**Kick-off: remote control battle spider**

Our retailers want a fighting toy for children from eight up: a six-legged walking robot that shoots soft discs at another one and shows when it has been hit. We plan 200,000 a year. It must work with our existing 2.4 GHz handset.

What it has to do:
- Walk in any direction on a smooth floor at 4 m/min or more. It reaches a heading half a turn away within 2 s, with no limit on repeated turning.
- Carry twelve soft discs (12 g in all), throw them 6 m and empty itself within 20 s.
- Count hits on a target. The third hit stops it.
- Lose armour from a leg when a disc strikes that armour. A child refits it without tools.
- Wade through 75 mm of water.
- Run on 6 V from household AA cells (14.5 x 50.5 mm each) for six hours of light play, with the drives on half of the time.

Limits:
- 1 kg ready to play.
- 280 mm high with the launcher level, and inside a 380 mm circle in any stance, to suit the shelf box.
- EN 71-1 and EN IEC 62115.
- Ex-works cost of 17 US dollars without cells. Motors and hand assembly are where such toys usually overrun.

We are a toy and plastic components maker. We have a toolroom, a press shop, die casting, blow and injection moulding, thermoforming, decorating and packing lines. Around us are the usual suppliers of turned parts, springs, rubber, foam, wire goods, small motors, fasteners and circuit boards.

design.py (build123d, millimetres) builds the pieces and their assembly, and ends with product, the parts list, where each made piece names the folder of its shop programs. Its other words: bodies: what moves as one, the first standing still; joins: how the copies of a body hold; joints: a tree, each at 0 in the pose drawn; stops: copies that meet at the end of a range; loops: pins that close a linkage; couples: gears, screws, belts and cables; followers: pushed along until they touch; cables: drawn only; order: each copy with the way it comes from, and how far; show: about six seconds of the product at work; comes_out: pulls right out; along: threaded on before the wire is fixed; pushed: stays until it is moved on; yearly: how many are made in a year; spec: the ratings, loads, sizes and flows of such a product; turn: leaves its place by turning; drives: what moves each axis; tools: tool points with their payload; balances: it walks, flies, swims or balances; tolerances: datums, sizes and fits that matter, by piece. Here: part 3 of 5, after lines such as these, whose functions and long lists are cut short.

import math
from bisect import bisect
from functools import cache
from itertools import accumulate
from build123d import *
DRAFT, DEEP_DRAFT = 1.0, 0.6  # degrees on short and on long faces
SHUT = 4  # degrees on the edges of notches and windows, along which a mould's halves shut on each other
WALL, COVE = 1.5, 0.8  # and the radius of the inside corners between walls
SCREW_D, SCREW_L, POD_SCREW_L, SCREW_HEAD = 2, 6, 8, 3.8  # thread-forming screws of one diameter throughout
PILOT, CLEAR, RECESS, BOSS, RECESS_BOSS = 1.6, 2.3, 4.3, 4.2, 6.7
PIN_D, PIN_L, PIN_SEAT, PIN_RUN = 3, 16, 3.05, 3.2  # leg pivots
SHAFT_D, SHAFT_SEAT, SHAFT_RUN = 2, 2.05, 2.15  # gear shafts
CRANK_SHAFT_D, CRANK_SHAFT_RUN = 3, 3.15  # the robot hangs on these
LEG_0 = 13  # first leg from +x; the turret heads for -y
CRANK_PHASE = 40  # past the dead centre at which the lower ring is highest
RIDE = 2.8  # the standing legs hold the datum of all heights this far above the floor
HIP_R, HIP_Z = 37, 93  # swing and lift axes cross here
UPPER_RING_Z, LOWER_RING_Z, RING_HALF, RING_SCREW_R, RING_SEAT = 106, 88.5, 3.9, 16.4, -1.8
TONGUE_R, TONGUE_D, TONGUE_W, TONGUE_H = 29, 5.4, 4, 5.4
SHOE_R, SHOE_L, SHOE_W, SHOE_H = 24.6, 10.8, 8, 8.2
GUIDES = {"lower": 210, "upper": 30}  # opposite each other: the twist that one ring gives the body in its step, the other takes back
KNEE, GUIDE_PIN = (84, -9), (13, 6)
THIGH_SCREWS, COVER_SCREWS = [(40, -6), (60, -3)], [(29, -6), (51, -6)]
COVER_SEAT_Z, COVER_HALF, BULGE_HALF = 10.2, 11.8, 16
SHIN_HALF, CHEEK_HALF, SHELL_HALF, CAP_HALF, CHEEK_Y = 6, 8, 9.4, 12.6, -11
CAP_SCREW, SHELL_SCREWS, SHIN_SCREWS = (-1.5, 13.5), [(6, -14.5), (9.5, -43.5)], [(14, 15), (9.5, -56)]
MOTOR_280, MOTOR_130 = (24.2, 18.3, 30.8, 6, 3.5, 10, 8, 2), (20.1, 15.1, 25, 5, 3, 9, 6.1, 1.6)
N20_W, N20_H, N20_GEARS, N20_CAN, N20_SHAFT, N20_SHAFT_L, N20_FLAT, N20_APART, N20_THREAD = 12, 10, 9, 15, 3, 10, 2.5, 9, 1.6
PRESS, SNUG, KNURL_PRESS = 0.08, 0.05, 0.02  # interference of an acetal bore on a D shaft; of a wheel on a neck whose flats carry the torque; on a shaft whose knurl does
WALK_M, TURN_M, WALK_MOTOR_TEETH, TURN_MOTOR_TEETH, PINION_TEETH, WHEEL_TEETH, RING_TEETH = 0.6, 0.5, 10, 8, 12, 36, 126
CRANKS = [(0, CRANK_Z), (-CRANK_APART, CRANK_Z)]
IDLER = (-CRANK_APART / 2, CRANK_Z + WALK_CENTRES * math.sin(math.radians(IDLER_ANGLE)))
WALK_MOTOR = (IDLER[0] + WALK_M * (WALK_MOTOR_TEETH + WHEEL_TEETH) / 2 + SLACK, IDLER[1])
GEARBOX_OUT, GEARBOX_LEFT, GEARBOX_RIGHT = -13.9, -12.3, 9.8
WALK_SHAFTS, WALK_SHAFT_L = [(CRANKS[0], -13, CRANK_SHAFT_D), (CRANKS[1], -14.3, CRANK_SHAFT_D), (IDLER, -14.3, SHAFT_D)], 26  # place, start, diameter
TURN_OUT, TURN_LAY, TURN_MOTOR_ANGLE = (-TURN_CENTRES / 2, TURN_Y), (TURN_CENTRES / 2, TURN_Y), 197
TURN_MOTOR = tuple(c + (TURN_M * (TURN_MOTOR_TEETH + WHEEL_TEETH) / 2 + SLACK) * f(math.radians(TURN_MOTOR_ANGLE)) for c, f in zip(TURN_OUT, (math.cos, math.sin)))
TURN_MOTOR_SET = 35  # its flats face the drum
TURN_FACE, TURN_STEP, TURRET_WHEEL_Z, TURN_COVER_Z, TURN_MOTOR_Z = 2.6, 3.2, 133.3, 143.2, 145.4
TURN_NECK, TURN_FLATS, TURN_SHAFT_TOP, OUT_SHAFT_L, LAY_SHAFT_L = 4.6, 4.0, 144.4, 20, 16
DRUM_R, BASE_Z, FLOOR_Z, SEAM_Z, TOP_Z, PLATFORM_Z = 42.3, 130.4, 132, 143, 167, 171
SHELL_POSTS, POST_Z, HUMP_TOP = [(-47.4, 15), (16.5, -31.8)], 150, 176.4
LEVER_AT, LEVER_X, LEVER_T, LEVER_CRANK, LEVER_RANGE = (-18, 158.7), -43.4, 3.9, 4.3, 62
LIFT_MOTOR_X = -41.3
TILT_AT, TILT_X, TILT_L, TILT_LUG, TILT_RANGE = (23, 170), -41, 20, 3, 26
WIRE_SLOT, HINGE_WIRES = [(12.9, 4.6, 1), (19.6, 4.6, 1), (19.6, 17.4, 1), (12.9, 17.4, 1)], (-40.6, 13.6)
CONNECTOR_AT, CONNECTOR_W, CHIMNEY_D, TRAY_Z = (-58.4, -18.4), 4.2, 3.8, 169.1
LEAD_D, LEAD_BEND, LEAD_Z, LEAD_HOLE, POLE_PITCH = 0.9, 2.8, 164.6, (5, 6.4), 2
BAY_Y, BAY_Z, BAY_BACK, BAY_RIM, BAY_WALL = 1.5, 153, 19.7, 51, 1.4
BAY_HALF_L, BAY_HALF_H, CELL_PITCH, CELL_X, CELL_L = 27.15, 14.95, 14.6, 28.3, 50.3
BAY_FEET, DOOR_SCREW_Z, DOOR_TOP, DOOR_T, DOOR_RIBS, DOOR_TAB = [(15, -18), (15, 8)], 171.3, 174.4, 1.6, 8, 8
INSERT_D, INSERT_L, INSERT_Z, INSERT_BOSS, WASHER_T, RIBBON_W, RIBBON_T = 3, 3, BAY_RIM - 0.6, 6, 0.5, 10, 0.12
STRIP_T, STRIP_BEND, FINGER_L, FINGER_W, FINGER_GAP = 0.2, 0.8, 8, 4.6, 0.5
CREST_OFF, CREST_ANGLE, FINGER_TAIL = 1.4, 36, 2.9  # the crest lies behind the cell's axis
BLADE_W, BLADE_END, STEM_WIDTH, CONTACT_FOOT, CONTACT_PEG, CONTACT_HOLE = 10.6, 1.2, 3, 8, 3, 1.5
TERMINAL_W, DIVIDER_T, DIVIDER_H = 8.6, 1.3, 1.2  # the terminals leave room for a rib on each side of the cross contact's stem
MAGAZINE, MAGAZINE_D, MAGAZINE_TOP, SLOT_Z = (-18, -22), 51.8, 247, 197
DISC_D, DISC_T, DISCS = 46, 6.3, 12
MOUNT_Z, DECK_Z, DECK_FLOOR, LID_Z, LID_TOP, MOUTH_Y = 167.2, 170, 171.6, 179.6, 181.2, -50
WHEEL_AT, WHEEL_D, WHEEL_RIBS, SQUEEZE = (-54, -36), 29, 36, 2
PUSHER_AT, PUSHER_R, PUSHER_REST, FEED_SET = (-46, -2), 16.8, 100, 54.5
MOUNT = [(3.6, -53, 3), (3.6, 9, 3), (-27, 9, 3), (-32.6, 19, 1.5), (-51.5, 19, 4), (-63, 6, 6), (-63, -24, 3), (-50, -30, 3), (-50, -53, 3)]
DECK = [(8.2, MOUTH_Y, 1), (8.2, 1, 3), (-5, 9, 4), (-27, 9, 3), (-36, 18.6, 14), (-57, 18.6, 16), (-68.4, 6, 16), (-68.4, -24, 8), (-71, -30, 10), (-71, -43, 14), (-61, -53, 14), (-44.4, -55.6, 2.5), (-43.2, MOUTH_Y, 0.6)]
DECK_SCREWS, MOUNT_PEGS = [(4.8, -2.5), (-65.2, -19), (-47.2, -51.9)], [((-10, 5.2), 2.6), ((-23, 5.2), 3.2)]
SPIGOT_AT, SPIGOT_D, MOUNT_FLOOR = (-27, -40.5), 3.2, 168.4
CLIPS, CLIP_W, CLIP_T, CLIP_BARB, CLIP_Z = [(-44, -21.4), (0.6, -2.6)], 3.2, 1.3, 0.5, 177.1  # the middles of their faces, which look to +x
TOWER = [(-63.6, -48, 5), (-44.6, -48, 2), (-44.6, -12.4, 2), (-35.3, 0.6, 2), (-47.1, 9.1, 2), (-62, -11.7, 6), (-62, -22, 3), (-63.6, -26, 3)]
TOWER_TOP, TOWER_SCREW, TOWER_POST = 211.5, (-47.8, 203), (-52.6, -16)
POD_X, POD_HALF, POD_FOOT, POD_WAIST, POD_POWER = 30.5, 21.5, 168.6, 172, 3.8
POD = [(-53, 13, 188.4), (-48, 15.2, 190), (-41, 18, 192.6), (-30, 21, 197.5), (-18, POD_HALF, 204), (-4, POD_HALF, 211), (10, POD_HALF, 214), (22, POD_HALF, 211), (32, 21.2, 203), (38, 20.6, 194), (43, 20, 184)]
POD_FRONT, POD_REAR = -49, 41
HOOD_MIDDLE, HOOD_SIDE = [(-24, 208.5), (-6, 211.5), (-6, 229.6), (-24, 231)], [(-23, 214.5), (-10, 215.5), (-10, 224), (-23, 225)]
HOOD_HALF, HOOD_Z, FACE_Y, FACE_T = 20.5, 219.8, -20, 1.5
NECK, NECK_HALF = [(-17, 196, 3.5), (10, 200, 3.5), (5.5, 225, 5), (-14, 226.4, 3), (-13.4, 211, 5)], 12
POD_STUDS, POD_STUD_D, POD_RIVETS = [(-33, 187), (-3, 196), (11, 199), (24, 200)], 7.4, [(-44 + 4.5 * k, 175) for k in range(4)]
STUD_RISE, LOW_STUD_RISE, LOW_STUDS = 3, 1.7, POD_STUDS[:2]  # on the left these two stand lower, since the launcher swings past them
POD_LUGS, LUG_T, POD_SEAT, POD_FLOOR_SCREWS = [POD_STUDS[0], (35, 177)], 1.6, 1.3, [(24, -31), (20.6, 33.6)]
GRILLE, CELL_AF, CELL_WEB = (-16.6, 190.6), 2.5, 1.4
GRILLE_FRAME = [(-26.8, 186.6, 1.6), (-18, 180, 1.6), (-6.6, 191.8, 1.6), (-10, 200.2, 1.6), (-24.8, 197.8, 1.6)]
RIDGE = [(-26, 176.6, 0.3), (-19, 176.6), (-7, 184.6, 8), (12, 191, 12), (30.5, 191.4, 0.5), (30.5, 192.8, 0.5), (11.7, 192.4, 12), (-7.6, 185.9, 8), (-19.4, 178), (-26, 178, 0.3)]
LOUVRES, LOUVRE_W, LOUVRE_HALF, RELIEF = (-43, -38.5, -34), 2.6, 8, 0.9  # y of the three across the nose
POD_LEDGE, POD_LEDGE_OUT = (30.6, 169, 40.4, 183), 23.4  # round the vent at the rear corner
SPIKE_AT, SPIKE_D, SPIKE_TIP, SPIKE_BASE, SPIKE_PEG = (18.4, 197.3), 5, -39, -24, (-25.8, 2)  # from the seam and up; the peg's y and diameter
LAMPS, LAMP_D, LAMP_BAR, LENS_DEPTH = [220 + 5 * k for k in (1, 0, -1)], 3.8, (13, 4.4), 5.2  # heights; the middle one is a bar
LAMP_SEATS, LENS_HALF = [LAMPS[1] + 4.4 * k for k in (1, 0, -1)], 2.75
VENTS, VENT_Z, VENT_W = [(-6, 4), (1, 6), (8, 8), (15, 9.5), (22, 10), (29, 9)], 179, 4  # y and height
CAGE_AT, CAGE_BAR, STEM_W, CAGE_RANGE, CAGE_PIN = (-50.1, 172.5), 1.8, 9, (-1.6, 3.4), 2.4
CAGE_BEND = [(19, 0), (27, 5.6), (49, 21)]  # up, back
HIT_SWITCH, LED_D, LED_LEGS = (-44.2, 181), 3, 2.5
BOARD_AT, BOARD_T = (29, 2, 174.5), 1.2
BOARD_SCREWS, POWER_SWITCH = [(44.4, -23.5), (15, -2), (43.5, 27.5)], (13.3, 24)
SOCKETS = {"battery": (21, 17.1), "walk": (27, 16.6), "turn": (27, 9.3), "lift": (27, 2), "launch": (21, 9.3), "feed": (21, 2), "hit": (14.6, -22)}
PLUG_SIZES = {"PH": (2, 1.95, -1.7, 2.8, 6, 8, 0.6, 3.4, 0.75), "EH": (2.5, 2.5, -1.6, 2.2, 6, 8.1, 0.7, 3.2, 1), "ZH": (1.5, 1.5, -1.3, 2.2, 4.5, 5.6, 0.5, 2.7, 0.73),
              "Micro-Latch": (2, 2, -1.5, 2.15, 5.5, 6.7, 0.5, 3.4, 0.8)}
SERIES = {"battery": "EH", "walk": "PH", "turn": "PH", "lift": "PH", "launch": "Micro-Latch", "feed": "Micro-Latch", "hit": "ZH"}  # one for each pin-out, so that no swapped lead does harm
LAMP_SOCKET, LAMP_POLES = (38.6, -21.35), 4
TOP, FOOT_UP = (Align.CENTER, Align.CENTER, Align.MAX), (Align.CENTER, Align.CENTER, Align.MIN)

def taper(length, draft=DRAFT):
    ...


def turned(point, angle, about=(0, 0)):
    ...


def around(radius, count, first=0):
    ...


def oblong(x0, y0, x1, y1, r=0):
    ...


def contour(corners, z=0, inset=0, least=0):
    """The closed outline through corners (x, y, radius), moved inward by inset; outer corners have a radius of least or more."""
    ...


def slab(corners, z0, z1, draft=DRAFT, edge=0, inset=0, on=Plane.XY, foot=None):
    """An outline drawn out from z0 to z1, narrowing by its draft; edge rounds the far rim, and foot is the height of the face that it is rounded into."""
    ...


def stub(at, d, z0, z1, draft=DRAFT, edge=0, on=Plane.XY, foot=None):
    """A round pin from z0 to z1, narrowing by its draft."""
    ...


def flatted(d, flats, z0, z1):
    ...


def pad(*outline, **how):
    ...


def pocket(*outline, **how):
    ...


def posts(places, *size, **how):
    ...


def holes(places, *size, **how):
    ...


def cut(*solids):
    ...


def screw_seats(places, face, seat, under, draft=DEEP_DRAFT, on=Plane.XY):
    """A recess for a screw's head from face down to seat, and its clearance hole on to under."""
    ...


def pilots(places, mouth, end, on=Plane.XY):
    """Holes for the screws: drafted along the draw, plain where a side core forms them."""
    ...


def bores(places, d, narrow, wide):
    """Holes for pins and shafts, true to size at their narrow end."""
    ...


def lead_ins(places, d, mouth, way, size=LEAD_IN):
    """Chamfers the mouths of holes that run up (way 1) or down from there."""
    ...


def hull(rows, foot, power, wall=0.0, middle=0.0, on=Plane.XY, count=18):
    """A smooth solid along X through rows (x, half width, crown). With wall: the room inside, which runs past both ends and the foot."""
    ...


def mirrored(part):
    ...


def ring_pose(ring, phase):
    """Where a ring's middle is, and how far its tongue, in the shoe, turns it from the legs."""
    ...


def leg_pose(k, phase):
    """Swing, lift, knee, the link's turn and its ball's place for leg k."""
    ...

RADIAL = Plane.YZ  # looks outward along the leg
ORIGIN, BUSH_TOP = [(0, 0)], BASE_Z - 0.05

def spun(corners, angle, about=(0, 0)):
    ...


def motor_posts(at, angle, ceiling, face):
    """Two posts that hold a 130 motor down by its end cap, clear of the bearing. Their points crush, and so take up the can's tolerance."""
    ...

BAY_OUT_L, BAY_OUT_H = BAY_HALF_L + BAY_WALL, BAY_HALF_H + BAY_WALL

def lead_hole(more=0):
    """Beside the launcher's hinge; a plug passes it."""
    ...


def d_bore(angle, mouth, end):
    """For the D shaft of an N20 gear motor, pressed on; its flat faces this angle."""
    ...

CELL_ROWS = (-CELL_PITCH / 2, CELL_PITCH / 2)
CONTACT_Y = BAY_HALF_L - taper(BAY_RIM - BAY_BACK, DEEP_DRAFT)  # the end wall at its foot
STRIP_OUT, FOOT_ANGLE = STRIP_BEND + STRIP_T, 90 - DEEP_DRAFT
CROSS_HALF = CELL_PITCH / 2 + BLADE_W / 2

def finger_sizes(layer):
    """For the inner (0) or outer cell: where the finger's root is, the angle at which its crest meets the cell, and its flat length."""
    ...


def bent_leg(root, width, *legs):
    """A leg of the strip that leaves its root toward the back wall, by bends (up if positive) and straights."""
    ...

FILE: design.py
def contact_finger(layer, y=0):
    root, angle, flat = finger_sizes(layer)
    pocket(oblong(root - flat - FINGER_GAP, y - FINGER_W / 2 - FINGER_GAP, root, y + FINGER_W / 2 + FINGER_GAP), 0, STRIP_T, 0)
    add(bent_leg((root, y), FINGER_W, (angle, FINGER_L), (-CREST_ANGLE, FINGER_TAIL)))


def contact_foot(width):
    add(bent_leg((STRIP_OUT, 0), width, (FOOT_ANGLE, CONTACT_FOOT - STRIP_OUT)))
    holes([(0, CONTACT_PEG)], CONTACT_HOLE, -1, 1, 0, on=Plane.YZ)


def blade_contact(layers, width):
    with BuildPart() as contact:
        pad(oblong(STRIP_OUT, -width / 2, finger_sizes(layers - 1)[0] + BLADE_END, width / 2), 0, STRIP_T, 0)
        for layer in range(layers):
            contact_finger(layer)
        contact_foot(width)
    return contact.part


def make_terminal_contact():
    return blade_contact(1, TERMINAL_W)


def make_bridge_contact():
    return blade_contact(2, BLADE_W)


def make_cross_contact():
    root, _, flat = finger_sizes(1)
    with BuildPart() as contact:
        pad(oblong(STRIP_OUT, -STEM_WIDTH / 2, root, STEM_WIDTH / 2), 0, STRIP_T, 0)
        pad(oblong(root - flat, -CROSS_HALF, root + BLADE_END, CROSS_HALF), 0, STRIP_T, 0)
        for row in CELL_ROWS:
            contact_finger(1, row)
        contact_foot(STEM_WIDTH)
    return contact.part


# ---------------------------------------------------------------- launcher


def connector_outline(more=0):
    half = CONNECTOR_W / 2 + more
    return spun(oblong(-half, -half, half, half, 1.2 + more), 0, CONNECTOR_AT)


def clip_plan(at, back, front, more=0):
    return spun(oblong(back, -CLIP_W / 2 - more, front, CLIP_W / 2 + more), 0, at)


def make_launcher_mount():
    """A tray on the turret's hinge, with the leads inside; a tail behind the hinge stops its tilt. Two pegs of unlike size key the launcher, and two clips hold it:
    a pull of about 20 N takes it off, at less than half of what the hinge bears."""
    (y, z), half = TILT_AT, TILT_L / 2 - TILT_LUG - 0.2
    tail = y + (z - TOP_Z) / math.sin(math.radians(TILT_RANGE))
    with BuildPart() as mount:
        pad(MOUNT, DECK_Z, MOUNT_Z, 3)
        cut(slab(MOUNT, DECK_Z, MOUNT_FLOOR, 3, inset=1.3) - slab([(-64, 11.4), (-45.8, 11.4), (-43.6, 15), (-37, 15), (-37, 5), (-23, 5), (-23, 22), (-64, 22)], MOUNT_FLOOR, DECK_Z, 3))
        knuckle = slab([(y - 4.6, MOUNT_Z), (y + 2.6, MOUNT_Z, 2.6), (y + 2.7, z), (tail, z), (tail - 0.2, z + 3.2, 1.5), (y - 2.6, z + 3.2, 2.5), (y - 2.7, z), (y - 4.6, z)], -60, 0, 0, on=Plane.YZ)
        for end in (MOUNT_Z, z + 4):
            add(knuckle & slab(oblong(TILT_X - half, 10, TILT_X + half, 35), z, end))
        for at, d in MOUNT_PEGS:
            posts([at], d + 1.2, MOUNT_FLOOR, DECK_Z)
            posts([at], d - 0.15, DECK_Z, DECK_Z + 3, edge=0.4)
        posts([SPIGOT_AT], SPIGOT_D + 2.8, MOUNT_FLOOR, DECK_Z)
        holes([SPIGOT_AT], SPIGOT_D + 0.15, DECK_Z, MOUNT_Z)
        for at in CLIPS:
            x, top = at[0], LID_Z - 0.4
            side = [(x - CLIP_T - 0.2, MOUNT_FLOOR), (x + CLIP_BARB + 0.2, MOUNT_FLOOR), (x + CLIP_BARB, CLIP_Z + CLIP_BARB + 0.2), (x - 0.3, top), (x - CLIP_T + 0.2, top)]
            add(slab(side, -60, 60, 0, on=Plane.XZ) & slab(clip_plan(at, -3, 3, 0.3), MOUNT_FLOOR, LID_Z, SHUT))
            window = [(x - 0.1, MOUNT_Z), (x + 1.1, MOUNT_Z), (x + 0.9, CLIP_Z + 0.9), (x, CLIP_Z)]  # it moulds the barb
            cut(slab(window, -60, 60, 0, on=Plane.XZ) & slab(clip_plan(at, -3, 3, 0.55), MOUNT_Z, LID_Z, SHUT))
        pocket(connector_outline(0.05), MOUNT_Z, MOUNT_FLOOR, 0)
        pocket(lead_hole(), MOUNT_Z, DECK_Z, -DRAFT)
        holes(SHELL_POSTS[:1], RECESS, MOUNT_Z, DECK_Z, -DRAFT)  # for the shell's screw and its driver
        holes([TILT_AT], SHAFT_RUN, TILT_X - half - 1, TILT_X + half + 1, 0, on=Plane.YZ)
    return mount.part


def make_deck():
    x, y = MAGAZINE
    fence, nip = x + DISC_D / 2 + 0.2, WHEEL_AT[0] + WHEEL_D / 2 + DISC_D - SQUEEZE
    within = slab(DECK, LID_Z, DECK_Z, inset=0.7)
    with BuildPart() as deck:
        pad(DECK, LID_Z, DECK_Z, edge=0.5, inset=0.5)
        pocket(oblong(x - DISC_D / 2 - 0.6, MOUTH_Y - 2, x + DISC_D / 2 + 0.3, MOUTH_Y + 4), DECK_FLOOR, LID_Z + 1, -SHUT)  # the mouth
        pocket(DECK, LID_Z, DECK_FLOOR, edge=COVE, inset=0.5 + 1.3)
        add(slab([(7, MOUTH_Y + 0.9), (7, y + 12), (fence, y + 7, 6), (fence, y - 3, 6), (nip, y - 8, 6), (nip, MOUTH_Y + 4, 3)], DECK_FLOOR, LID_Z, DEEP_DRAFT, foot=DECK_FLOOR) & within)  # the wheel rolls the disc along this fence
        pad(oblong(x - DISC_D / 2 - 1.65, y - 2.6, x - DISC_D / 2 - 0.25, y + 2, 0.6), DECK_FLOOR, LID_Z, DEEP_DRAFT)  # guides the lowest disc
        posts(DECK_SCREWS, BOSS, LID_Z, DECK_FLOOR, -DEEP_DRAFT)
        for at, d in MOUNT_PEGS:  # their bosses also stop the lowest disc
            add(stub(at, d + 2.8, DECK_FLOOR, DECK_Z + 4.6, foot=DECK_FLOOR) & within)
            holes([at], d, DECK_Z, DECK_Z + 3.2)
        posts([SPIGOT_AT], SPIGOT_D, DECK_Z, MOUNT_Z + 0.4, edge=0.6)
        for at in CLIPS:  # the mount's clips come up here, and catch over these ledges
            pocket(clip_plan(at, -CLIP_T - 0.8, 0.05, 0.3), DECK_FLOOR, DECK_Z, -DRAFT)
            pocket(clip_plan(at, -0.6, 0.05, 0.3), DECK_Z + 0.6, DECK_Z, -30, inset=0.05)
            pad(clip_plan(at, 0.05, 2.4), DECK_FLOOR, CLIP_Z + 0.08, DEEP_DRAFT)
        holes([PUSHER_AT], N20_SHAFT + 0.25, DECK_Z, DECK_FLOOR, 0)
        posts([CONNECTOR_AT], CHIMNEY_D + 2.3, DECK_FLOOR, LID_Z, DEEP_DRAFT, foot=DECK_FLOOR)  # keeps the leads from wheel and pusher
        holes([CONNECTOR_AT], CHIMNEY_D, DECK_FLOOR, LID_Z, -DEEP_DRAFT)
        pocket(connector_outline(0.05), DECK_Z, DECK_FLOOR, 0)
        pilots(DECK_SCREWS, LID_Z, DECK_FLOOR)
    return deck.part


FEED_SCREWS = [turned((side * N20_APART / 2, 0), FEED_SET, PUSHER_AT) for side in (1, -1)]


def make_magazine():
    """The deck's lid, with the tube that holds the discs; a slot on each side shows how many are left."""
    x, y = MAGAZINE
    slot = [(y - 7.5, SLOT_Z, 6), (y + 7.5, SLOT_Z, 6), (y + 12, MAGAZINE_TOP - 15, 30), (y + 20.6, MAGAZINE_TOP + 0.5), (y - 20.6, MAGAZINE_TOP + 0.5), (y - 12, MAGAZINE_TOP - 15, 30)]
    with BuildPart() as lid:
        pad(DECK, LID_Z, LID_TOP, 2)
        add(stub(MAGAZINE, MAGAZINE_D, LID_TOP, MAGAZINE_TOP, 0.8, foot=LID_TOP) & slab(DECK, LID_Z, MAGAZINE_TOP + 1, 0.6, inset=0.1))
        for corner in ((-42.4, MOUTH_Y + 1.2), (6.4, MOUTH_Y + 1.2)):  # gussets
            way = Vector(*corner) - Vector(x, y)
            view = Plane((x, y, 0), x_dir=way, z_dir=way.cross(Vector(0, 0, 1)))
            add(slab([(20, LID_TOP - 0.5), (way.length, LID_TOP - 0.5), (way.length - 0.6, LID_TOP + 0.6), (20, LID_TOP + 17)], -2, 2, 0, on=view)
                & slab(spun(oblong(15, -0.8, 50, 0.8), math.degrees(math.atan2(way.Y, way.X)), MAGAZINE), LID_TOP - 0.5, LID_TOP + 18, DEEP_DRAFT))
        holes([MAGAZINE], DISC_D + 2.8, LID_Z, MAGAZINE_TOP + 0.1, 0.8)
        pocket(slot, x - 40, x + 40, 0, on=Plane.YZ)
        holes(FEED_SCREWS, N20_THREAD + 0.2, LID_Z, LID_TOP, 0)
        holes([WHEEL_AT], MOTOR_130[6] + 0.1, LID_Z, LID_TOP, 0)
        holes([PUSHER_AT], 4.1, LID_Z, LID_TOP, 0)
        lead_ins([WHEEL_AT], MOTOR_130[6] + 0.1, LID_TOP, -1)
        lead_ins([PUSHER_AT], 4.1, LID_TOP, -1)
        holes([CONNECTOR_AT], CHIMNEY_D + 0.3, LID_TOP, LID_Z)
        holes([*DECK_SCREWS, TOWER_POST], CLEAR, LID_Z, LID_TOP, 0)
    return lid.part


TOWER_SEAT = WHEEL_AT[1] - math.sqrt((MOTOR_130[0] - 1) ** 2 / 4 - (TOWER_SCREW[0] - WHEEL_AT[0]) ** 2) - SCREW_L - 0.25


def make_tower():
    ceiling, (x, z), front = TOWER_TOP - WALL, TOWER_SCREW, TOWER[0][1]
    with BuildPart() as tower:
        pad(TOWER, LID_TOP, TOWER_TOP, DEEP_DRAFT, edge=0.8)
        pad(oblong(-68.6, -42.6, -60, -31, 1.5), LID_TOP, LID_TOP + 18.5, edge=0.5)  # a buttress at the side
        pad(oblong(-62, front - 0.9, -52, front + 4, 0.6), LID_TOP, LID_TOP + 5.5, 3)
        pad(oblong(x - 2.2, TOWER_SEAT - 0.2, x + 2.2, front + 4, 0.6), LID_TOP, z + 3, DEEP_DRAFT, edge=0.4)  # its screw keeps the motor upright
        pocket(TOWER, LID_TOP, ceiling, DEEP_DRAFT, edge=COVE, inset=1.4)
        pocket(oblong(-67.2, -41.2, -60, -32.4, 0.5), LID_TOP, LID_TOP + 17, edge=COVE)
        posts([TOWER_POST], 4.5, ceiling, LID_TOP, 0.5, foot=ceiling)
        motor_posts(WHEEL_AT, 90, ceiling, LID_TOP)
        pilots([TOWER_POST], LID_TOP, LID_TOP + 14)
        pad(oblong(x - 2.2, front + 1, x + 2.2, front + 2.6), ceiling, z - 2.2, DEEP_DRAFT)
        pilots([(z, x)], TOWER_SEAT - 1, front + 2.8, on=Plane.ZX)
    return tower.part


def make_launch_wheel():
    """Pressed on flush with the shaft's end. Its ribs bite the disc's rim, and roll it out at 11 to 12 m/s."""
    with BuildPart() as wheel:
        posts(ORIGIN, WHEEL_D - 1.2, 0, 6.6, DEEP_DRAFT)
        posts(around(WHEEL_D / 2 - 0.7, WHEEL_RIBS), 1.4, 0, 6.6, DEEP_DRAFT)
        holes(ORIGIN, WHEEL_D - 4.2, 0, 5, edge=COVE)
        posts(ORIGIN, 5, 5, 0, foot=5)
        holes(ORIGIN, SHAFT_D - KNURL_PRESS, 0, 6.6, 0)
        lead_ins(ORIGIN, SHAFT_D - KNURL_PRESS, 6.6, -1)
    return wheel.part


def make_pusher():
    """Each turn pushes the lowest disc into the wheel. It may stop anywhere, since the wheel starts before it and runs on after it. Pressed on against a stepped anvil."""
    with BuildPart() as pusher:
        posts(ORIGIN, 7, 0, 5.4)
        pad([(1, -1.9), (10, -2.6, 14), (PUSHER_R + 0.2, -0.6, 1.3), (PUSHER_R - 0.4, 2.2, 1.3), (10, 0.6, 14), (1, 1.9)], 0, 5.4)
        d_bore(90, 5.4, 0)
    return pusher.part


def make_disc():
    with BuildPart() as disc:
        posts(ORIGIN, DISC_D, 0, DISC_T / 2, 3, edge=1.8)
        holes(ORIGIN, DISC_D - 10, DISC_T / 2, DISC_T / 2 - 1, 70)
        mirror(about=Plane.XY)
    return disc.part


# ---------------------------------------------------------------- target pod; its halves have X rearward, Y up and Z outward from the seam


@cache
def pod_hull(wall=0.0):
    return hull([(y, top - POD_WAIST, half) for y, half, top in POD], 0, POD_POWER, wall, POD_WAIST, count=24)


@cache
def pod_relief():
    """Frame, ridge and louvres stand out of the skin as far as this."""
    return hull([(y, top - POD_WAIST + RELIEF, half + RELIEF) for y, half, top in POD], 0, POD_POWER, 0, POD_WAIST, count=24)


def pod_side(y, z):
    """How far the pod's skin lies from the seam there."""
    (a, b) = next((a, b) for a, b in zip(POD, POD[1:]) if y <= b[0])
    half, top = (u + (v - u) * (y - a[0]) / (b[0] - a[0]) for u, v in zip(a[1:], b[1:]))
    return half * (1 - min(abs(z - POD_WAIST) / (top - POD_WAIST), 1) ** POD_POWER) ** (1 / POD_POWER)


def hood(wall=0.0):
    front = lambda corners: [(y - 3 * bool(wall) * (y < FACE_Y), z, 0.8) for y, z in corners]
    return Solid.make_loft([contour(front(HOOD_MIDDLE), 0, wall), contour(front(HOOD_SIDE), HOOD_HALF - wall, wall * 0.75)], ruled=True)


def hexagon(at, af):
    return [turned((af / math.sqrt(3), 0), 60 * k + 20, at) for k in range(6)]


GRILLE_CELLS = [turned(((i + j / 2) * (CELL_AF + CELL_WEB), j * (CELL_AF + CELL_WEB) * math.sqrt(3) / 2), 50, GRILLE)
                for i, j in ((0, 0), (1, 0), (-1, 0), (0, 1), (0, -1), (1, -1), (-1, 1), (2, -1), (-1, -1), (2, 0), (-1, 2), (-2, 1))]


def pod_half(low_studs=()):
    ends = lambda wall: slab(oblong(POD_FRONT + wall, POD_FOOT - 3 * wall, POD_REAR - wall, 240), 0, 30, DEEP_DRAFT)
    y, z = CAGE_AT
    gussets = slab(oblong(-60, 150, 60, PLATFORM_Z), -1, 30, -DRAFT) - slab(oblong(POD_FRONT + WALL, 140, POD_REAR - WALL, 200), -1, 30, SHUT)  # at the feet of both end walls
    with BuildPart() as half:
        add(pod_hull() & ends(0))
        pad(NECK, 0, NECK_HALF, 6, edge=2)
        add(hood())
        add([pod_relief() & slab(oblong(front, 185, front + LOUVRE_W, 205), 0, LOUVRE_HALF, 3) for front in LOUVRES])
        for at in POD_STUDS:
            rise, most = (LOW_STUD_RISE, POD_HALF) if at in low_studs else (STUD_RISE, POD_HALF + 0.6)
            posts([at], POD_STUD_D + 0.4, 0, min(pod_side(*at) + rise, most), DEEP_DRAFT, edge=0.5)
        posts([(y - CAGE_BAR / 2, z)], 6.6, 0, 11.6, edge=1.6)  # the cage's knuckle
        for at in POD_RIVETS:
            posts([at], 2.2, 0, pod_side(*at) + 0.9, DEEP_DRAFT, edge=0.4)
        room = (pod_hull(WALL) & ends(WALL)).solid()
        room = room.fillet(COVE, [e for e in room.edges() if e.geom_type != GeomType.LINE and e.bounding_box().size.X < 1 and e.bounding_box().size.Y > 10])
        cut(room - gussets)
        pocket(NECK, 0, NECK_HALF - WALL, 6, edge=COVE, inset=WALL)
        cut(hood(WALL))
        for face in (FACE_Y - 1.25, FACE_Y + FACE_T + 0.25):  # ribs hold the face plate
            add((hood(WALL / 2) - hood(WALL + 0.9)) & slab(oblong(face, 200, face + 1, 235), 0, 30, -DEEP_DRAFT))
        pocket(oblong(y - 5, POD_FOOT - 1, POD_FRONT + 3, HIT_SWITCH[1] + 7), 0, STEM_W / 2 + 0.3, SHUT)  # the cage's stem stands here
        bores([CAGE_AT], CAGE_PIN + 0.2, 9.4, 0)
        for at in GRILLE_CELLS:
            pocket(hexagon(at, CELL_AF), 10, 25, -DRAFT)
        for x in (-3.6, 0.8):
            pocket([(x, HOOD_Z - 4.6, 1), (x + 2.4, HOOD_Z - 4.6, 1), (x + 1.4, HOOD_Z + 2, 1), (x - 1, HOOD_Z + 2, 1)], 6, 25, -DRAFT)  # slots in the neck
        for k in range(3):
            pocket(oblong(FACE_Y - 1.2 + 3.6 * k, HOOD_Z - 2.4, FACE_Y + 1 + 3.6 * k, HOOD_Z + 2.4, 0.6), HOOD_HALF + 0.1, HOOD_HALF - 0.45, 10)
    return half.part


def inner_post(at, d, end):
    """A post from the pod's skin inward to end."""
    return stub(at, d, end, 25, -DEEP_DRAFT) & pod_hull(WALL / 2)


def switch_seat():
    y, z = HIT_SWITCH
    return slab(oblong(y - 1.3, z - 4.7, y + 1.3, z + 4.7, 1.2), 2.92, 25, -DEEP_DRAFT) & pod_hull(WALL / 2)


POD_SCREWS = [(at, LUG_T / 2 if at in POD_LUGS else 0) for at in (*POD_STUDS, POD_LUGS[1])]


def make_right_pod():
    with BuildPart() as pod:
        add(pod_half())
        add(switch_seat())
        frame = slab(GRILLE_FRAME, 5, 25, DEEP_DRAFT) - slab(GRILLE_FRAME, 25, 5, DEEP_DRAFT, inset=1.2)
        add([(raised & pod_relief()) - pod_hull(WALL / 2) for raised in (frame, slab(RIDGE, 15, 25, DEEP_DRAFT))])
        ledge, (y0, z0, y1, _) = oblong(*POD_LEDGE, 0.8), POD_LEDGE
        add(slab(ledge, 14, POD_LEDGE_OUT) - slab(ledge, POD_LEDGE_OUT, 14, inset=1.2) - pod_hull(WALL / 2))
        pocket(oblong(y0 + 2.2, z0 + 2, y1 - 2.2, z0 + 3.8, 0.5), 14, 25, -DRAFT)
        for at, end in POD_SCREWS:
            add(inner_post(at, RECESS_BOSS, end))
            screw_seats([at], 25, end + POD_SEAT, end)
        pocket(oblong(BAY_Y - BAY_OUT_L - 0.3, 160, BAY_Y + BAY_OUT_L + 0.3, DOOR_TOP + 1.7, 1), 15, 25, -DRAFT)  # the battery door
        for y, high in VENTS:
            pocket([(y - VENT_W / 2, VENT_Z, 0.5), (y + VENT_W / 2, VENT_Z, 0.5), (y + VENT_W / 2 - high / 5, VENT_Z + high + 0.8, 1), (y - VENT_W / 2 - high / 5, VENT_Z + high, 1)], 14, 25, -DRAFT)
    return pod.part


def make_left_pod():
    y, z = HIT_SWITCH
    lever_z = BOARD_AT[2] + BOARD_T + 2.2
    with BuildPart() as half:
        add(pod_half(LOW_STUDS))
        add(switch_seat())
        posts([(y, z - 3.25), (y, z + 3.25)], 1.9, 2.92, -0.08, 0)  # the hit switch's pins
        for at, end in POD_SCREWS:
            add(inner_post(at, BOSS - 0.1, end))
            pilots([at], end, end + 12)
        for at in POD_STUDS:
            holes([at], RECESS + 0.3, 25, pod_side(*at) - 0.2, 3)
        pocket(oblong(POWER_SWITCH[1] - 2.5, lever_z - 1.25, POWER_SWITCH[1] + 2.5, lever_z + 1.25, 0.4), 15, 25, -DRAFT)  # the main switch
        holes([(SPIKE_PEG[0], SPIKE_AT[1])], SPIKE_PEG[1] + 0.1, 10, 25, -DRAFT)
    return mirrored(half.part)


def make_spike():
    """It lies on the left half's shoulder; its point is blunt."""
    (out, up), (peg_y, peg_d) = SPIKE_AT, SPIKE_PEG
    with BuildPart() as spike:
        with BuildSketch(Plane.XY.offset(out)):
            with BuildLine():
                Polyline((SPIKE_TIP, up), (SPIKE_TIP, up + 0.7), (SPIKE_TIP + 8, up + SPIKE_D / 2), (SPIKE_BASE, up + SPIKE_D / 2), (SPIKE_BASE, up), close=True)
            make_face()
        revolve(axis=Axis((0, up, out), (1, 0, 0)))
        cut(pod_hull())
        posts([(peg_y, up)], peg_d, out, out - 5.6, edge=0.3)
    return mirrored(spike.part)


def lamp_outline(z, more=0):
    half_x, half_z = (size / 2 + more for size in (LAMP_BAR if z == LAMPS[1] else (LAMP_D, LAMP_D)))
    return oblong(-half_x, z - half_z, half_x, z + half_z, half_z - 0.1)


def make_pod_face():
    """X is across and Y up."""
    slope = lambda k: (HOOD_SIDE[k][1] - HOOD_MIDDLE[k][1]) / HOOD_HALF
    half, low, high = HOOD_HALF - WALL - 0.25, HOOD_MIDDLE[0][1] + WALL + 1.3, HOOD_MIDDLE[3][1] - WALL - 0.7
    with BuildPart() as face:
        pad([(0, low, 1), (half, low + half * slope(0), 0.6), (half, high + half * slope(3), 0.6), (0, high, 1), (-half, high + half * slope(3), 0.6), (-half, low + half * slope(0), 0.6)], 0, FACE_T)
        for z in LAMPS:
            pad(lamp_outline(z, 0.9), FACE_T, FACE_T + 0.5, 10)
        for z in LAMPS:
            pocket(lamp_outline(z, 0.05), 0, FACE_T + 1, -DRAFT)
        for side in (1, -1):
            for z in (HOOD_Z - 1.8, HOOD_Z + 0.7):
                pad(oblong(side * 10.4, z, side * 16.4, z + 1.1, 0.4), FACE_T, FACE_T + 0.6, 10)
    return face.part


def make_lamp_lens():
    """Three lenses in one piece, behind the face, with a socket in which the lamp of each is glued up to its flange."""
    top, middle, bottom = LAMP_SEATS
    with BuildPart() as lens:
        pad(oblong(-LENS_HALF, bottom - LENS_HALF, LENS_HALF, top + LENS_HALF, LENS_HALF - 0.1), 0, -LENS_DEPTH, DEEP_DRAFT)
        pad(lamp_outline(middle, 0.6), 0, -1.2)
        for z in LAMPS:
            pad(lamp_outline(z), 0, FACE_T + 0.9, edge=0.7)
        sockets = [(0, z) for z in LAMP_SEATS]
        bores(sockets, LED_D + 0.1, -0.9, -LENS_DEPTH)
        lead_ins(sockets, LED_D + 0.2, -LENS_DEPTH, 1, 0.15)
    return lens.part


def make_cage():
    """X is across, Y up from its hinge and Z forward."""
    knee, belt, top = CAGE_BEND
    middle = [(-5.5, 0), *CAGE_BEND[:2], (top[0] + 3, top[1] + 3 * (top[1] - belt[1]) / (top[0] - belt[0]))]
    sheet = slab([(y, -back) for y, back in middle] + [(y, CAGE_BAR - back) for y, back in middle[::-1]], -25, 25, 0, on=Plane.YZ)
    rim = [(STEM_W / 2, -5.2, 0.5), (STEM_W / 2, knee[0] - 0.5, 1), (16.2, knee[0] + 3.5, 2), (18.8, belt[0] + 3, 2), (11.4, top[0], 2)]
    windows = [[(0.8, knee[0] + 1.5), (4.4, knee[0] + 1.5), (5.4, belt[0] + 1.2), (0.8, belt[0] + 1.2)], [(6.1, knee[0] + 2), (14.9, knee[0] + 5), (16.4, belt[0] + 1.2), (7.1, belt[0] + 1.2)],
               [(7.4, belt[0] + 2.9), (16.8, belt[0] + 2.9), (10.7, top[0] - 3), (9.3, top[0] - 3)]]
    with BuildPart() as cage:
        pad(rim + [(-x, y, r) for x, y, r in rim[::-1]], -24, 3, DEEP_DRAFT)
        for side in (1, -1):
            for window in windows:
                pocket([(side * x, y, 0.3) for x, y in window], -24, 3, -DEEP_DRAFT)
        pocket([(-5.8, belt[0] + 2.9, 0.3), (5.8, belt[0] + 2.9, 0.3), (7.9, top[0] - 1.7, 0.3), (-7.9, top[0] - 1.7, 0.3)], -24, 3, -DEEP_DRAFT)
        add(sheet, mode=Mode.INTERSECT)
        for low in (4.4, 11.6):
            pad(oblong(-3.4, low, 3.4, low + 4.8, 0.6), CAGE_BAR, CAGE_BAR + 0.8, 15)
        posts(ORIGIN, CAGE_PIN, -9, 9, 0, on=Plane.YZ)
    return cage.part

def make_pod_floor():
    rim = [(POD_FRONT, 14.8, 2.6), (-30, 21.2, 10), (POD_REAR, 20.4, 3)]
    outline = [(POD_X + half, y, r) for y, half, r in rim] + [(POD_X - half, y, r) for y, half, r in rim[::-1]]
    corners = [(x, y + math.copysign(taper(x - POD_X, SHUT), -y) * (y in (POD_FRONT, POD_REAR)), r) for x, y, r in outline]
    platform = [(POD_X, POD_FRONT), *corners[:3], (POD_X, POD_REAR), *corners[3:]]  # its ends follow the pod's gussets
    under, box = PLATFORM_Z - WALL, oblong(BAY_BACK - BAY_WALL - 0.2, BAY_Y - BAY_OUT_L - 0.2, 60, BAY_Y + BAY_OUT_L + 0.2)
    with BuildPart() as floor:
        pad(outline, TOP_Z, POD_FOOT - 0.1)
        pad(oblong(POD_X - STEM_W / 2, CAGE_AT[0] + 0.15, POD_X + STEM_W / 2, POD_FRONT + 1), TOP_Z, POD_FOOT - 0.1)  # stops the cage's tail, once the switch is free
        pad(platform, POD_FOOT - 0.1, PLATFORM_Z, inset=2)
        pocket(platform, TOP_Z, under, inset=2 + 1.3)
        pocket(box, TOP_Z, under)
        for side in (1, -1):
            pad(oblong(BAY_RIM - 3.4, BAY_Y + side * (INSERT_BOSS / 2 + 0.4), BAY_RIM - 2.2, BAY_Y + side * BAY_HALF_L), PLATFORM_Z, DOOR_TOP + 3)  # closes the gap over the battery door
        posts(POD_FLOOR_SCREWS, RECESS_BOSS, under, TOP_Z)
        screw_seats(POD_FLOOR_SCREWS, PLATFORM_Z, TOP_Z + WALL, TOP_Z)
        posts(BOARD_SCREWS, BOSS + 0.1, PLATFORM_Z, BOARD_AT[2])
        pilots(BOARD_SCREWS, BOARD_AT[2], under)
        pocket(WIRE_SLOT, PLATFORM_Z, under)
        pocket(oblong(BAY_RIM - 6.2, BAY_Y - INSERT_BOSS / 2 - 0.3, 60, BAY_Y + INSERT_BOSS / 2 + 0.3, 0.4), under - 0.1, PLATFORM_Z + 0.1, -DRAFT)
        for y, z in POD_LUGS:  # the pod's screws pass these lugs
            lug = slab([(y - 3.2, under + 0.5), (y + 3.2, under + 0.5), (y + 2.8, z + 2.8, 2.6), (y - 2.8, z + 2.8, 2.6)], 0, 60, 0, on=Plane.YZ)
            add(lug & slab(oblong(POD_X - LUG_T / 2, y - 5, POD_X + LUG_T / 2, y + 5), z, under, -DEEP_DRAFT).fuse(slab(oblong(POD_X - LUG_T / 2, y - 5, POD_X + LUG_T / 2, y + 5), z, z + 3, DEEP_DRAFT)))
        holes(POD_LUGS, CLEAR, POD_X - 2, POD_X + 2, 0, on=Plane.YZ)
    return floor.part


BOARD_OUTLINE = [(x - BOARD_AT[0], y - BOARD_AT[1], r) for x, y, r in ((11, -27, 1), (47, -27, 1), (47, 31, 1), (11, 31, 1), (11, 18, 0), (18, 18, 1), (18, 4, 1), (11, 4, 0))]
BOARD_HOLES = [(x - BOARD_AT[0], y - BOARD_AT[1]) for x, y in BOARD_SCREWS]


def poles(count, series="PH"):
    return [(0, PLUG_SIZES[series][0] * (k - (count - 1) / 2)) for k in range(count)]


def make_board():
    """Radio, controller and the motors' drivers."""
    with BuildPart() as board:
        pad(BOARD_OUTLINE, 0, BOARD_T, 0)
        holes(BOARD_HOLES, 2.2, 0, BOARD_T, 0)
        for d, offsets in ((0.9, (-2, 0, 2)), (1.5, (-4.1, 4.1))):  # the main switch's legs
            holes([(POWER_SWITCH[0] - BOARD_AT[0], POWER_SWITCH[1] - BOARD_AT[1] + y) for y in offsets], d, 0, BOARD_T, 0)
        for (x, y), count, series in (*((at, 2, SERIES[name]) for name, at in SOCKETS.items()), (LAMP_SOCKET, LAMP_POLES, "PH")):
            holes([(x - BOARD_AT[0], y - BOARD_AT[1] + along) for _, along in poles(count, series)], PLUG_SIZES[series][-1], 0, BOARD_T, 0)
    return board.part


# ---------------------------------------------------------------- bought parts


def tapping_screw(length):
    with BuildPart() as screw:
        posts(ORIGIN, SCREW_HEAD, 0, 1.66, 0, edge=0.8)
        posts(ORIGIN, SCREW_D, 0, 1.6 - length, 0)
        posts(ORIGIN, SCREW_D, 1.6 - length, -length, 26.5)
        for angle in (0, 90):
            pocket(spun(oblong(-1.1, -0.25, 1.1, 0.25), angle), 1.7, 0.7, 5)
    return screw.part


def make_screw():
    return tapping_screw(SCREW_L)


def make_pod_screw():
    return tapping_screw(POD_SCREW_L)


def pan_screw(d, length, head_h):
    """To ISO 7045."""
    with BuildPart() as screw:
        posts(ORIGIN, 2 * d, 0, head_h, 0, edge=0.4 * d)
        posts(ORIGIN, d, 0, -length, 0, edge=0.1 * d)
        for angle in (0, 90):
            pocket(spun(oblong(-0.5 * d, -0.12 * d, 0.5 * d, 0.12 * d), angle), head_h + 0.05, head_h / 2, 5)
    return screw.part


def make_motor_screw():
    return pan_screw(N20_THREAD, 3, 1.3)


def make_door_screw():
    return pan_screw(SCREW_D, 5, 1.6)


def make_door_insert():
    with BuildPart() as insert:
        posts(ORIGIN, INSERT_D, 0, -INSERT_L, 0)
        holes(ORIGIN, SCREW_D, 0, -INSERT_L, 0)
    return insert.part


def make_door_washer():
    """It grips the screw's thread behind the door, so that the screw stays with the door."""
    with BuildPart() as washer:
        posts(ORIGIN, 4, 0, WASHER_T, 0)
        holes(ORIGIN, SCREW_D - 0.06, 0, WASHER_T, 0)
    return washer.part


def make_cell_ribbon():
    """Glued to the bay's back by its end, it runs under the inner cells and up the side; a pull lifts them out."""
    corner, rim = BAY_HALF_H - taper(BAY_RIM - BAY_BACK, DEEP_DRAFT) - 0.03, BAY_HALF_H - 0.05
    outer = [(-corner + 1, BAY_BACK), (corner, BAY_BACK, 0.8), (rim, BAY_RIM - 0.4)]
    inner = [(rim - RIBBON_T, BAY_RIM - 0.4), (corner - RIBBON_T, BAY_BACK + RIBBON_T, 0.8 - RIBBON_T), (-corner + 1, BAY_BACK + RIBBON_T)]
    with BuildPart() as ribbon:
        pad(outer + inner, -RIBBON_W / 2, RIBBON_W / 2, 0, on=Plane.YZ)
    return ribbon.part


def dowel(d, length):
    with BuildPart() as pin:
        Cylinder(d / 2, length, align=FOOT_UP)
        chamfer(pin.edges().filter_by(GeomType.CIRCLE), d / 10)
    return pin.part


def make_leg_pin():
    return dowel(PIN_D, PIN_L)


def make_crank_shaft():
    return dowel(CRANK_SHAFT_D, WALK_SHAFT_L)


def make_walk_shaft():
    return dowel(SHAFT_D, WALK_SHAFT_L)


def make_output_shaft():
    return dowel(SHAFT_D, OUT_SHAFT_L)


def make_short_shaft():
    return dowel(SHAFT_D, LAY_SHAFT_L)


def knurl(crest, z0, z1):
    pad([turned((SHAFT_D / 2 + (crest if k % 2 else -0.04), 0), 7.5 * k) for k in range(48)], z0, z1, 0)


def make_hinge_pin():
    with BuildPart() as pin:
        add(dowel(SHAFT_D, TILT_L))
        knurl(0.07, 0.3, TILT_LUG - 0.3)
    return pin.part


def make_cell():
    with BuildPart() as cell:
        Cylinder(7.15, CELL_L - 1.2, align=FOOT_UP)
        chamfer(cell.edges().filter_by(GeomType.CIRCLE), 0.4)
        Cylinder(2.55, CELL_L, align=FOOT_UP)
    return cell.part


def can_motor(d, flats, length, cap, tabs, shaft, boss, boss_h):
    with BuildPart() as motor:
        add(flatted(d, flats, 0, cap - length))
        fillet(motor.faces().sort_by(Axis.Z)[-1].edges(), 0.9)
        add(flatted(d - 1, flats - 1, cap - length, -length))
        posts(ORIGIN, boss, 0, boss_h, 0)
        holes(ORIGIN, SHAFT_D + 0.04, boss_h, -boss_h - 1, 0)
        posts(ORIGIN, boss, -length, -length - tabs / 2, 0)
        with Locations((-d * 0.33, 0, -length), (d * 0.33, 0, -length)):
            Box(0.4, d * 0.1, tabs, align=TOP)
    return motor.part


def rotor(*motor):
    *_, shaft, _, boss_h = motor
    with BuildPart() as pin:
        posts(ORIGIN, SHAFT_D, -boss_h - 0.9, shaft, 0, edge=0.2)
        knurl(0.04, boss_h + 0.5, shaft - 0.5)
    return pin.part


def make_motor_280():
    return can_motor(*MOTOR_280)


def make_rotor_280():
    return rotor(*MOTOR_280)


def make_motor_130():
    return can_motor(*MOTOR_130)


def make_rotor_130():
    return rotor(*MOTOR_130)


def suppressor(motor, y, z):
    """A capacitor behind a motor, beside or behind its bearing, with a leg to each terminal."""
    d, _, length, *_ = motor
    with BuildPart() as capacitor:
        with Locations((0, y, -length - z)):
            Box(4, 2.4, 2.2)
        fillet(capacitor.edges(), 0.7)
        for side in (1, -1):
            start, end = Vector(side * 1.2, y, -length - z), Vector(side * d * 0.33, d * 0.03, -length - z)
            add(Solid.make_cylinder(0.25, (end - start).length, Plane(start, z_dir=end - start)))
        cut(can_motor(*motor))
    return capacitor.part


def make_walk_capacitor():
    return suppressor(MOTOR_280, 2, 3)


def make_capacitor():
    return suppressor(MOTOR_130, 4.6, 1.5)


def make_gear_motor():
    end = -N20_GEARS - N20_CAN
    with BuildPart() as motor:
        Box(N20_W, N20_H, 1.5, align=TOP)
        with Locations((0, 0, 1 - N20_GEARS)):
            Box(N20_W, N20_H, 1, align=TOP)
        posts([(4.9, -3.9), (-4.9, 3.9)], 2, -0.5, 0.5 - N20_GEARS, 0)
        posts([(-1.8, -1.8)], 5.8, 0.8 - N20_GEARS, 4 - N20_GEARS, 0)
        posts(ORIGIN, 4, 0, 0.8, 0)
        holes(ORIGIN, N20_SHAFT + 0.06, -2, 2, 0)
        holes([(-N20_APART / 2, 0), (N20_APART / 2, 0)], N20_THREAD, -2, 2, 0)
        add(flatted(N20_W, N20_H, -N20_GEARS, end))
        posts(ORIGIN, 5, end, end - 1, 0)
        with Locations((-4, 0, end), (4, 0, end)):
            Box(0.4, 1.8, 3, align=TOP)
    return motor.part


def make_gear_motor_shaft():
    with BuildPart() as shaft:
        posts(ORIGIN, N20_SHAFT, -4.5, N20_SHAFT_L, 0)
        pocket(oblong(-2, N20_FLAT - N20_SHAFT / 2, 2, 2), 1, N20_SHAFT_L, 0)
        posts(ORIGIN, 7, -4.5, -1.7, 0)
    return shaft.part


def make_lamp():
    with BuildPart() as lamp:
        posts(ORIGIN, LED_D + 0.8, 0, 1, 0)
        posts(ORIGIN, LED_D, 1, 5.16, 0, edge=1.4)
        with Locations((-LED_LEGS / 2, 0), (LED_LEGS / 2, 0)):
            Box(0.5, 0.5, 4, align=TOP)
    return lamp.part


def make_hit_switch():
    with BuildPart() as case:
        with Locations((0, 1.75, 2.9)):
            Box(12.8, 6.5, 5.8)
        chamfer(case.edges().filter_by(Axis.Z), 0.4)
        holes([(-3.25, 0), (3.25, 0)], 2, 0, 5.8, 0)
        holes([(2.9, -1.5)], 1.7, 2.8, 5.2, 0, on=Plane.ZX)
        cut(slab(oblong(-6.4, -1.5, 6.4, 5), 4.6, 4.75, 0) - slab(oblong(-6.2, -1.3, 6.2, 4.8), 4.6, 4.75, 0))
    return case.part


def make_hit_terminals():
    with BuildPart() as tabs:
        with Locations(*[(x, -3.25, 2.9) for x in (-5.08, 0, 5.08)]):
            Box(0.5, 3.5, 1.2)
    return tabs.part


def make_hit_plunger():
    with BuildPart() as plunger:
        posts([(2.9, -1.5)], 1.6, 3.8, 5.9, 0, edge=0.3, on=Plane.ZX)
    return plunger.part


def make_main_switch():
    with BuildPart() as body:
        pad(oblong(-4.3, -2.25, 4.3, 2.25), 0, 4.4, 0)
        pocket(oblong(-2.1, -2.3, 2.1, -1.25), 1.35, 3.05, 0)
        with Locations(*[(x, 0, -1.2) for x in (-2, 0, 2)]):
            Box(0.6, 0.4, 4)
        with Locations((-4.1, 0, -1), (4.1, 0, -1)):
            Box(0.3, 1.1, 4)
    return body.part


def board_socket(count, series):
    _, end, back, front, high, _, pin, tail, _ = PLUG_SIZES[series]
    pins = poles(count, series)
    half = pins[-1][1] + end
    with BuildPart() as socket:
        pad(oblong(back, -half, front, half), 0, high, 0)
        pocket(oblong(back + 0.5, 0.5 - half, front - 0.5, half - 0.5), 1.2, high, 0)
        pocket(oblong(front - 0.8, -0.6, front + 0.2, 0.6), 1.2, high, 0)
        posts(pins, pin, -tail, high - 1, 0)
    return socket.part


def lead_plug(count, series):
    _, end, back, front, high, top, pin, *_ = PLUG_SIZES[series]
    pins = poles(count, series)
    half = pins[-1][1] + end - 0.05
    with BuildPart() as plug:
        pad(oblong(back + 0.53, 0.48 - half, front - 0.53, half - 0.48), 1.2, high + 0.05, 0)
        pad(oblong(front - 0.8, -0.5, front, 0.5), 1.6, high + 0.05, 0)  # its key
        pad(oblong(back, -half, front, half), high + 0.05, top, 0)
        holes(pins, pin, 1.2, high - 1, 0)
        holes(pins, LEAD_D + 0.3, top - 1, top, 0)
    return plug.part


def make_socket():
    return board_socket(2, "PH")


def make_plug():
    return lead_plug(2, "PH")


def make_battery_socket():
    return board_socket(2, SERIES["battery"])


def make_battery_plug():
    return lead_plug(2, SERIES["battery"])


def make_launcher_socket():
    return board_socket(2, SERIES["launch"])


def make_launcher_plug():
    return lead_plug(2, SERIES["launch"])


def make_hit_socket():
    return board_socket(2, SERIES["hit"])


def make_hit_plug():
    return lead_plug(2, SERIES["hit"])


def make_lamp_socket():
    return board_socket(LAMP_POLES, "PH")


def make_lamp_plug():
    return lead_plug(LAMP_POLES, "PH")


CONNECTOR_POLES = [turned((a * POLE_PITCH / 2, b * POLE_PITCH / 2), 0, CONNECTOR_AT) for b in (-1, 1) for a in (-1, 1)]


def make_launcher_pins():
    """Four sprung pins, drawn as the launcher presses them in."""
    with BuildPart() as block:
        pad(connector_outline(), MOUNT_Z, DECK_Z - 0.4, 0)
        posts(CONNECTOR_POLES, 0.9, DECK_Z - 0.4, DECK_Z, 0, edge=0.3)
    return block.part


def make_launcher_pads():
    with BuildPart() as block:
        pad(connector_outline(), DECK_Z, DECK_FLOOR, 0)
        posts(CONNECTOR_POLES, 0.5, DECK_FLOOR, DECK_FLOOR + 1.5, 0)
    return block.part


def make_main_lever():
    with BuildPart() as lever:
        pad(oblong(-2, -6.25, 0, -1.3), 1.45, 2.95, 0)
    return lever.part


# ---------------------------------------------------------------- where everything stands

LEGS, RINGS = range(6), ("lower", "upper")
HERE = Pos(0, 0, RIDE)
POSES = [leg_pose(k, CRANK_PHASE) for k in LEGS]
HIP = [HERE * Rot(0, 0, LEG_0 + 60 * k) * Pos(HIP_R, 0, HIP_Z) * Rot(0, 0, POSES[k][0]) * Rot(90, 0, 0) for k in LEGS]
THIGH = [HIP[k] * Rot(0, 0, POSES[k][1]) for k in LEGS]
LOWER_LEG = [THIGH[k] * Pos(*KNEE) * Rot(0, 0, POSES[k][2]) for k in LEGS]
LINK = [HIP[k] * Pos(*POSES[k][4]) * Rot(0, 0, POSES[k][3]) for k in LEGS]
ARMOUR = [place * Location(RADIAL) for place in LOWER_LEG]
RING = [HERE * Pos(middle) * Rot(0, 0, LEG_0 + GUIDES[ring] - 90 + yaw) for ring in RINGS for middle, yaw in [ring_pose(ring, CRANK_PHASE)]]
STROKE = [Pos(place.position - Vector(0, 0, RIDE + z)) for place, z in zip(RING, (LOWER_RING_Z, UPPER_RING_Z))]
HUB = [Pos(place.position) for place in RING]
BODY, ACROSS, FORWARD, FLIP = HERE * Rot(0, 0, LEG_0), HERE * Location(Plane.YZ), HERE * Location(Plane.XZ), Rot(180, 0, 0)
SHOE = [Rot(0, 0, LEG_0 + GUIDES[ring]) * Pos(SHOE_R, 0, place.position.Z + TONGUE_H / 2) * Location(RADIAL) for ring, place in zip(RINGS, RING)]


def in_mesh(at, angle, count, other, other_count):
    """The angle of a gear at other, which meshes with one at this place and angle."""
    line = math.degrees(math.atan2(other[1] - at[1], other[0] - at[0]))
    return line + 180 - (180 - count * (line - angle)) / other_count


def train(first, axes, motor_teeth):
    """The angles of a gear train from its slow end: each wheel is driven by the pinion on the next axis."""
    angles = [first]
    for k, (at, other) in enumerate(zip(axes, axes[1:])):
        angles.append(in_mesh(at, angles[-1], WHEEL_TEETH, other, motor_teeth if k == len(axes) - 2 else PINION_TEETH))
    return angles


WALK_AXES, TURN_AXES = [CRANKS[0], IDLER, CRANKS[1], IDLER, WALK_MOTOR], [TURN_OUT, TURN_LAY, TURN_OUT, TURN_MOTOR]
PINION_WAY = math.degrees(math.atan2(TURN_OUT[1], TURN_OUT[0]))
WALK = [ACROSS * Pos(*at) * Rot(0, 0, a) for at, a in zip(WALK_AXES, train(90 - CRANK_PHASE, WALK_AXES, WALK_MOTOR_TEETH))]
TURN = [HERE * Pos(*at) * Rot(0, 0, a) for at, a in zip(TURN_AXES, train(PINION_WAY - RING_TEETH / PINION_TEETH * (PINION_WAY - LEG_0), TURN_AXES, TURN_MOTOR_TEETH))]
CRANK = [ACROSS * Pos(*at) * Rot(0, 0, 90 - CRANK_PHASE) for at in CRANKS]
WALK_CAN = ACROSS * Pos(*WALK_MOTOR, GEARBOX_OUT) * Rot(0, 0, 90)
CANS_130 = [HERE * Pos(*TURN_MOTOR, TURN_MOTOR_Z) * Rot(0, 0, TURN_MOTOR_SET) * FLIP, HERE * Pos(*WHEEL_AT, LID_TOP) * Rot(0, 0, 90) * FLIP]
LIFT_CAN, FEED_CAN = HERE * Location(Plane((LIFT_MOTOR_X, *LEVER_AT), x_dir=(0, 0, 1), z_dir=(-1, 0, 0))), HERE * Pos(*PUSHER_AT, LID_TOP) * Rot(0, 0, FEED_SET) * FLIP
BAY = ACROSS * Pos(BAY_Y, BAY_Z)
CONTACT = lambda end, row: BAY * Location(Plane((end * CONTACT_Y, row, BAY_BACK), x_dir=(0, 0, 1), z_dir=(-end, 0, 0))) * Pos(STRIP_OUT, 0, STRIP_OUT - taper(STRIP_OUT, DEEP_DRAFT)) * Rot(0, DEEP_DRAFT, 0) * Pos(-STRIP_OUT, 0, -STRIP_OUT)
CELLS = [BAY * Location(Plane((-way * CELL_L / 2, CELL_ROWS[row], CELL_X + layer * CELL_PITCH), z_dir=(way, 0, 0))) for layer, row, way in ((0, 0, 1), (0, 1, -1), (1, 0, -1), (1, 1, 1))]
POD_SEAM, FACE = ACROSS * Pos(0, 0, POD_X), FORWARD * Pos(POD_X, 0, -FACE_Y - FACE_T)
HIT = HERE * Location(Plane((POD_X + 2.9, *HIT_SWITCH), x_dir=(0, 0, -1), z_dir=(-1, 0, 0)))
SOCKET = {name: HERE * Pos(*at, BOARD_AT[2] + BOARD_T) for name, at in SOCKETS.items()}
POWER = HERE * Pos(*POWER_SWITCH, BOARD_AT[2] + BOARD_T) * Rot(0, 0, -90)


def driven(frame, places, seat, way=1):
    """Screws whose heads bear at the height seat of this frame, from above or (way -1) from below."""
    return [frame * Pos(*at, seat) * (FLIP if way < 0 else Location()) for at in places]


def leg_screws(k):
    sides = lambda frame, places, seat: driven(frame, places, seat) + driven(frame, places, -seat, -1)
    shell = [sides(LOWER_LEG[k], [at], seat) for at, seat in ((CAP_SCREW, CHEEK_HALF + WALL), *((at, SHIN_HALF + WALL) for at in SHELL_SCREWS))]
    return {f"thigh {k}": driven(THIGH[k], THIGH_SCREWS, 0.5), f"right cover {k}": driven(THIGH[k], COVER_SCREWS, COVER_HALF), f"left cover {k}": driven(THIGH[k], COVER_SCREWS, -COVER_HALF, -1),
            f"shin {k}": driven(LOWER_LEG[k], SHIN_SCREWS, WALL), f"right shell {k}": [s[0] for s in shell], f"left shell {k}": [s[1] for s in shell]}
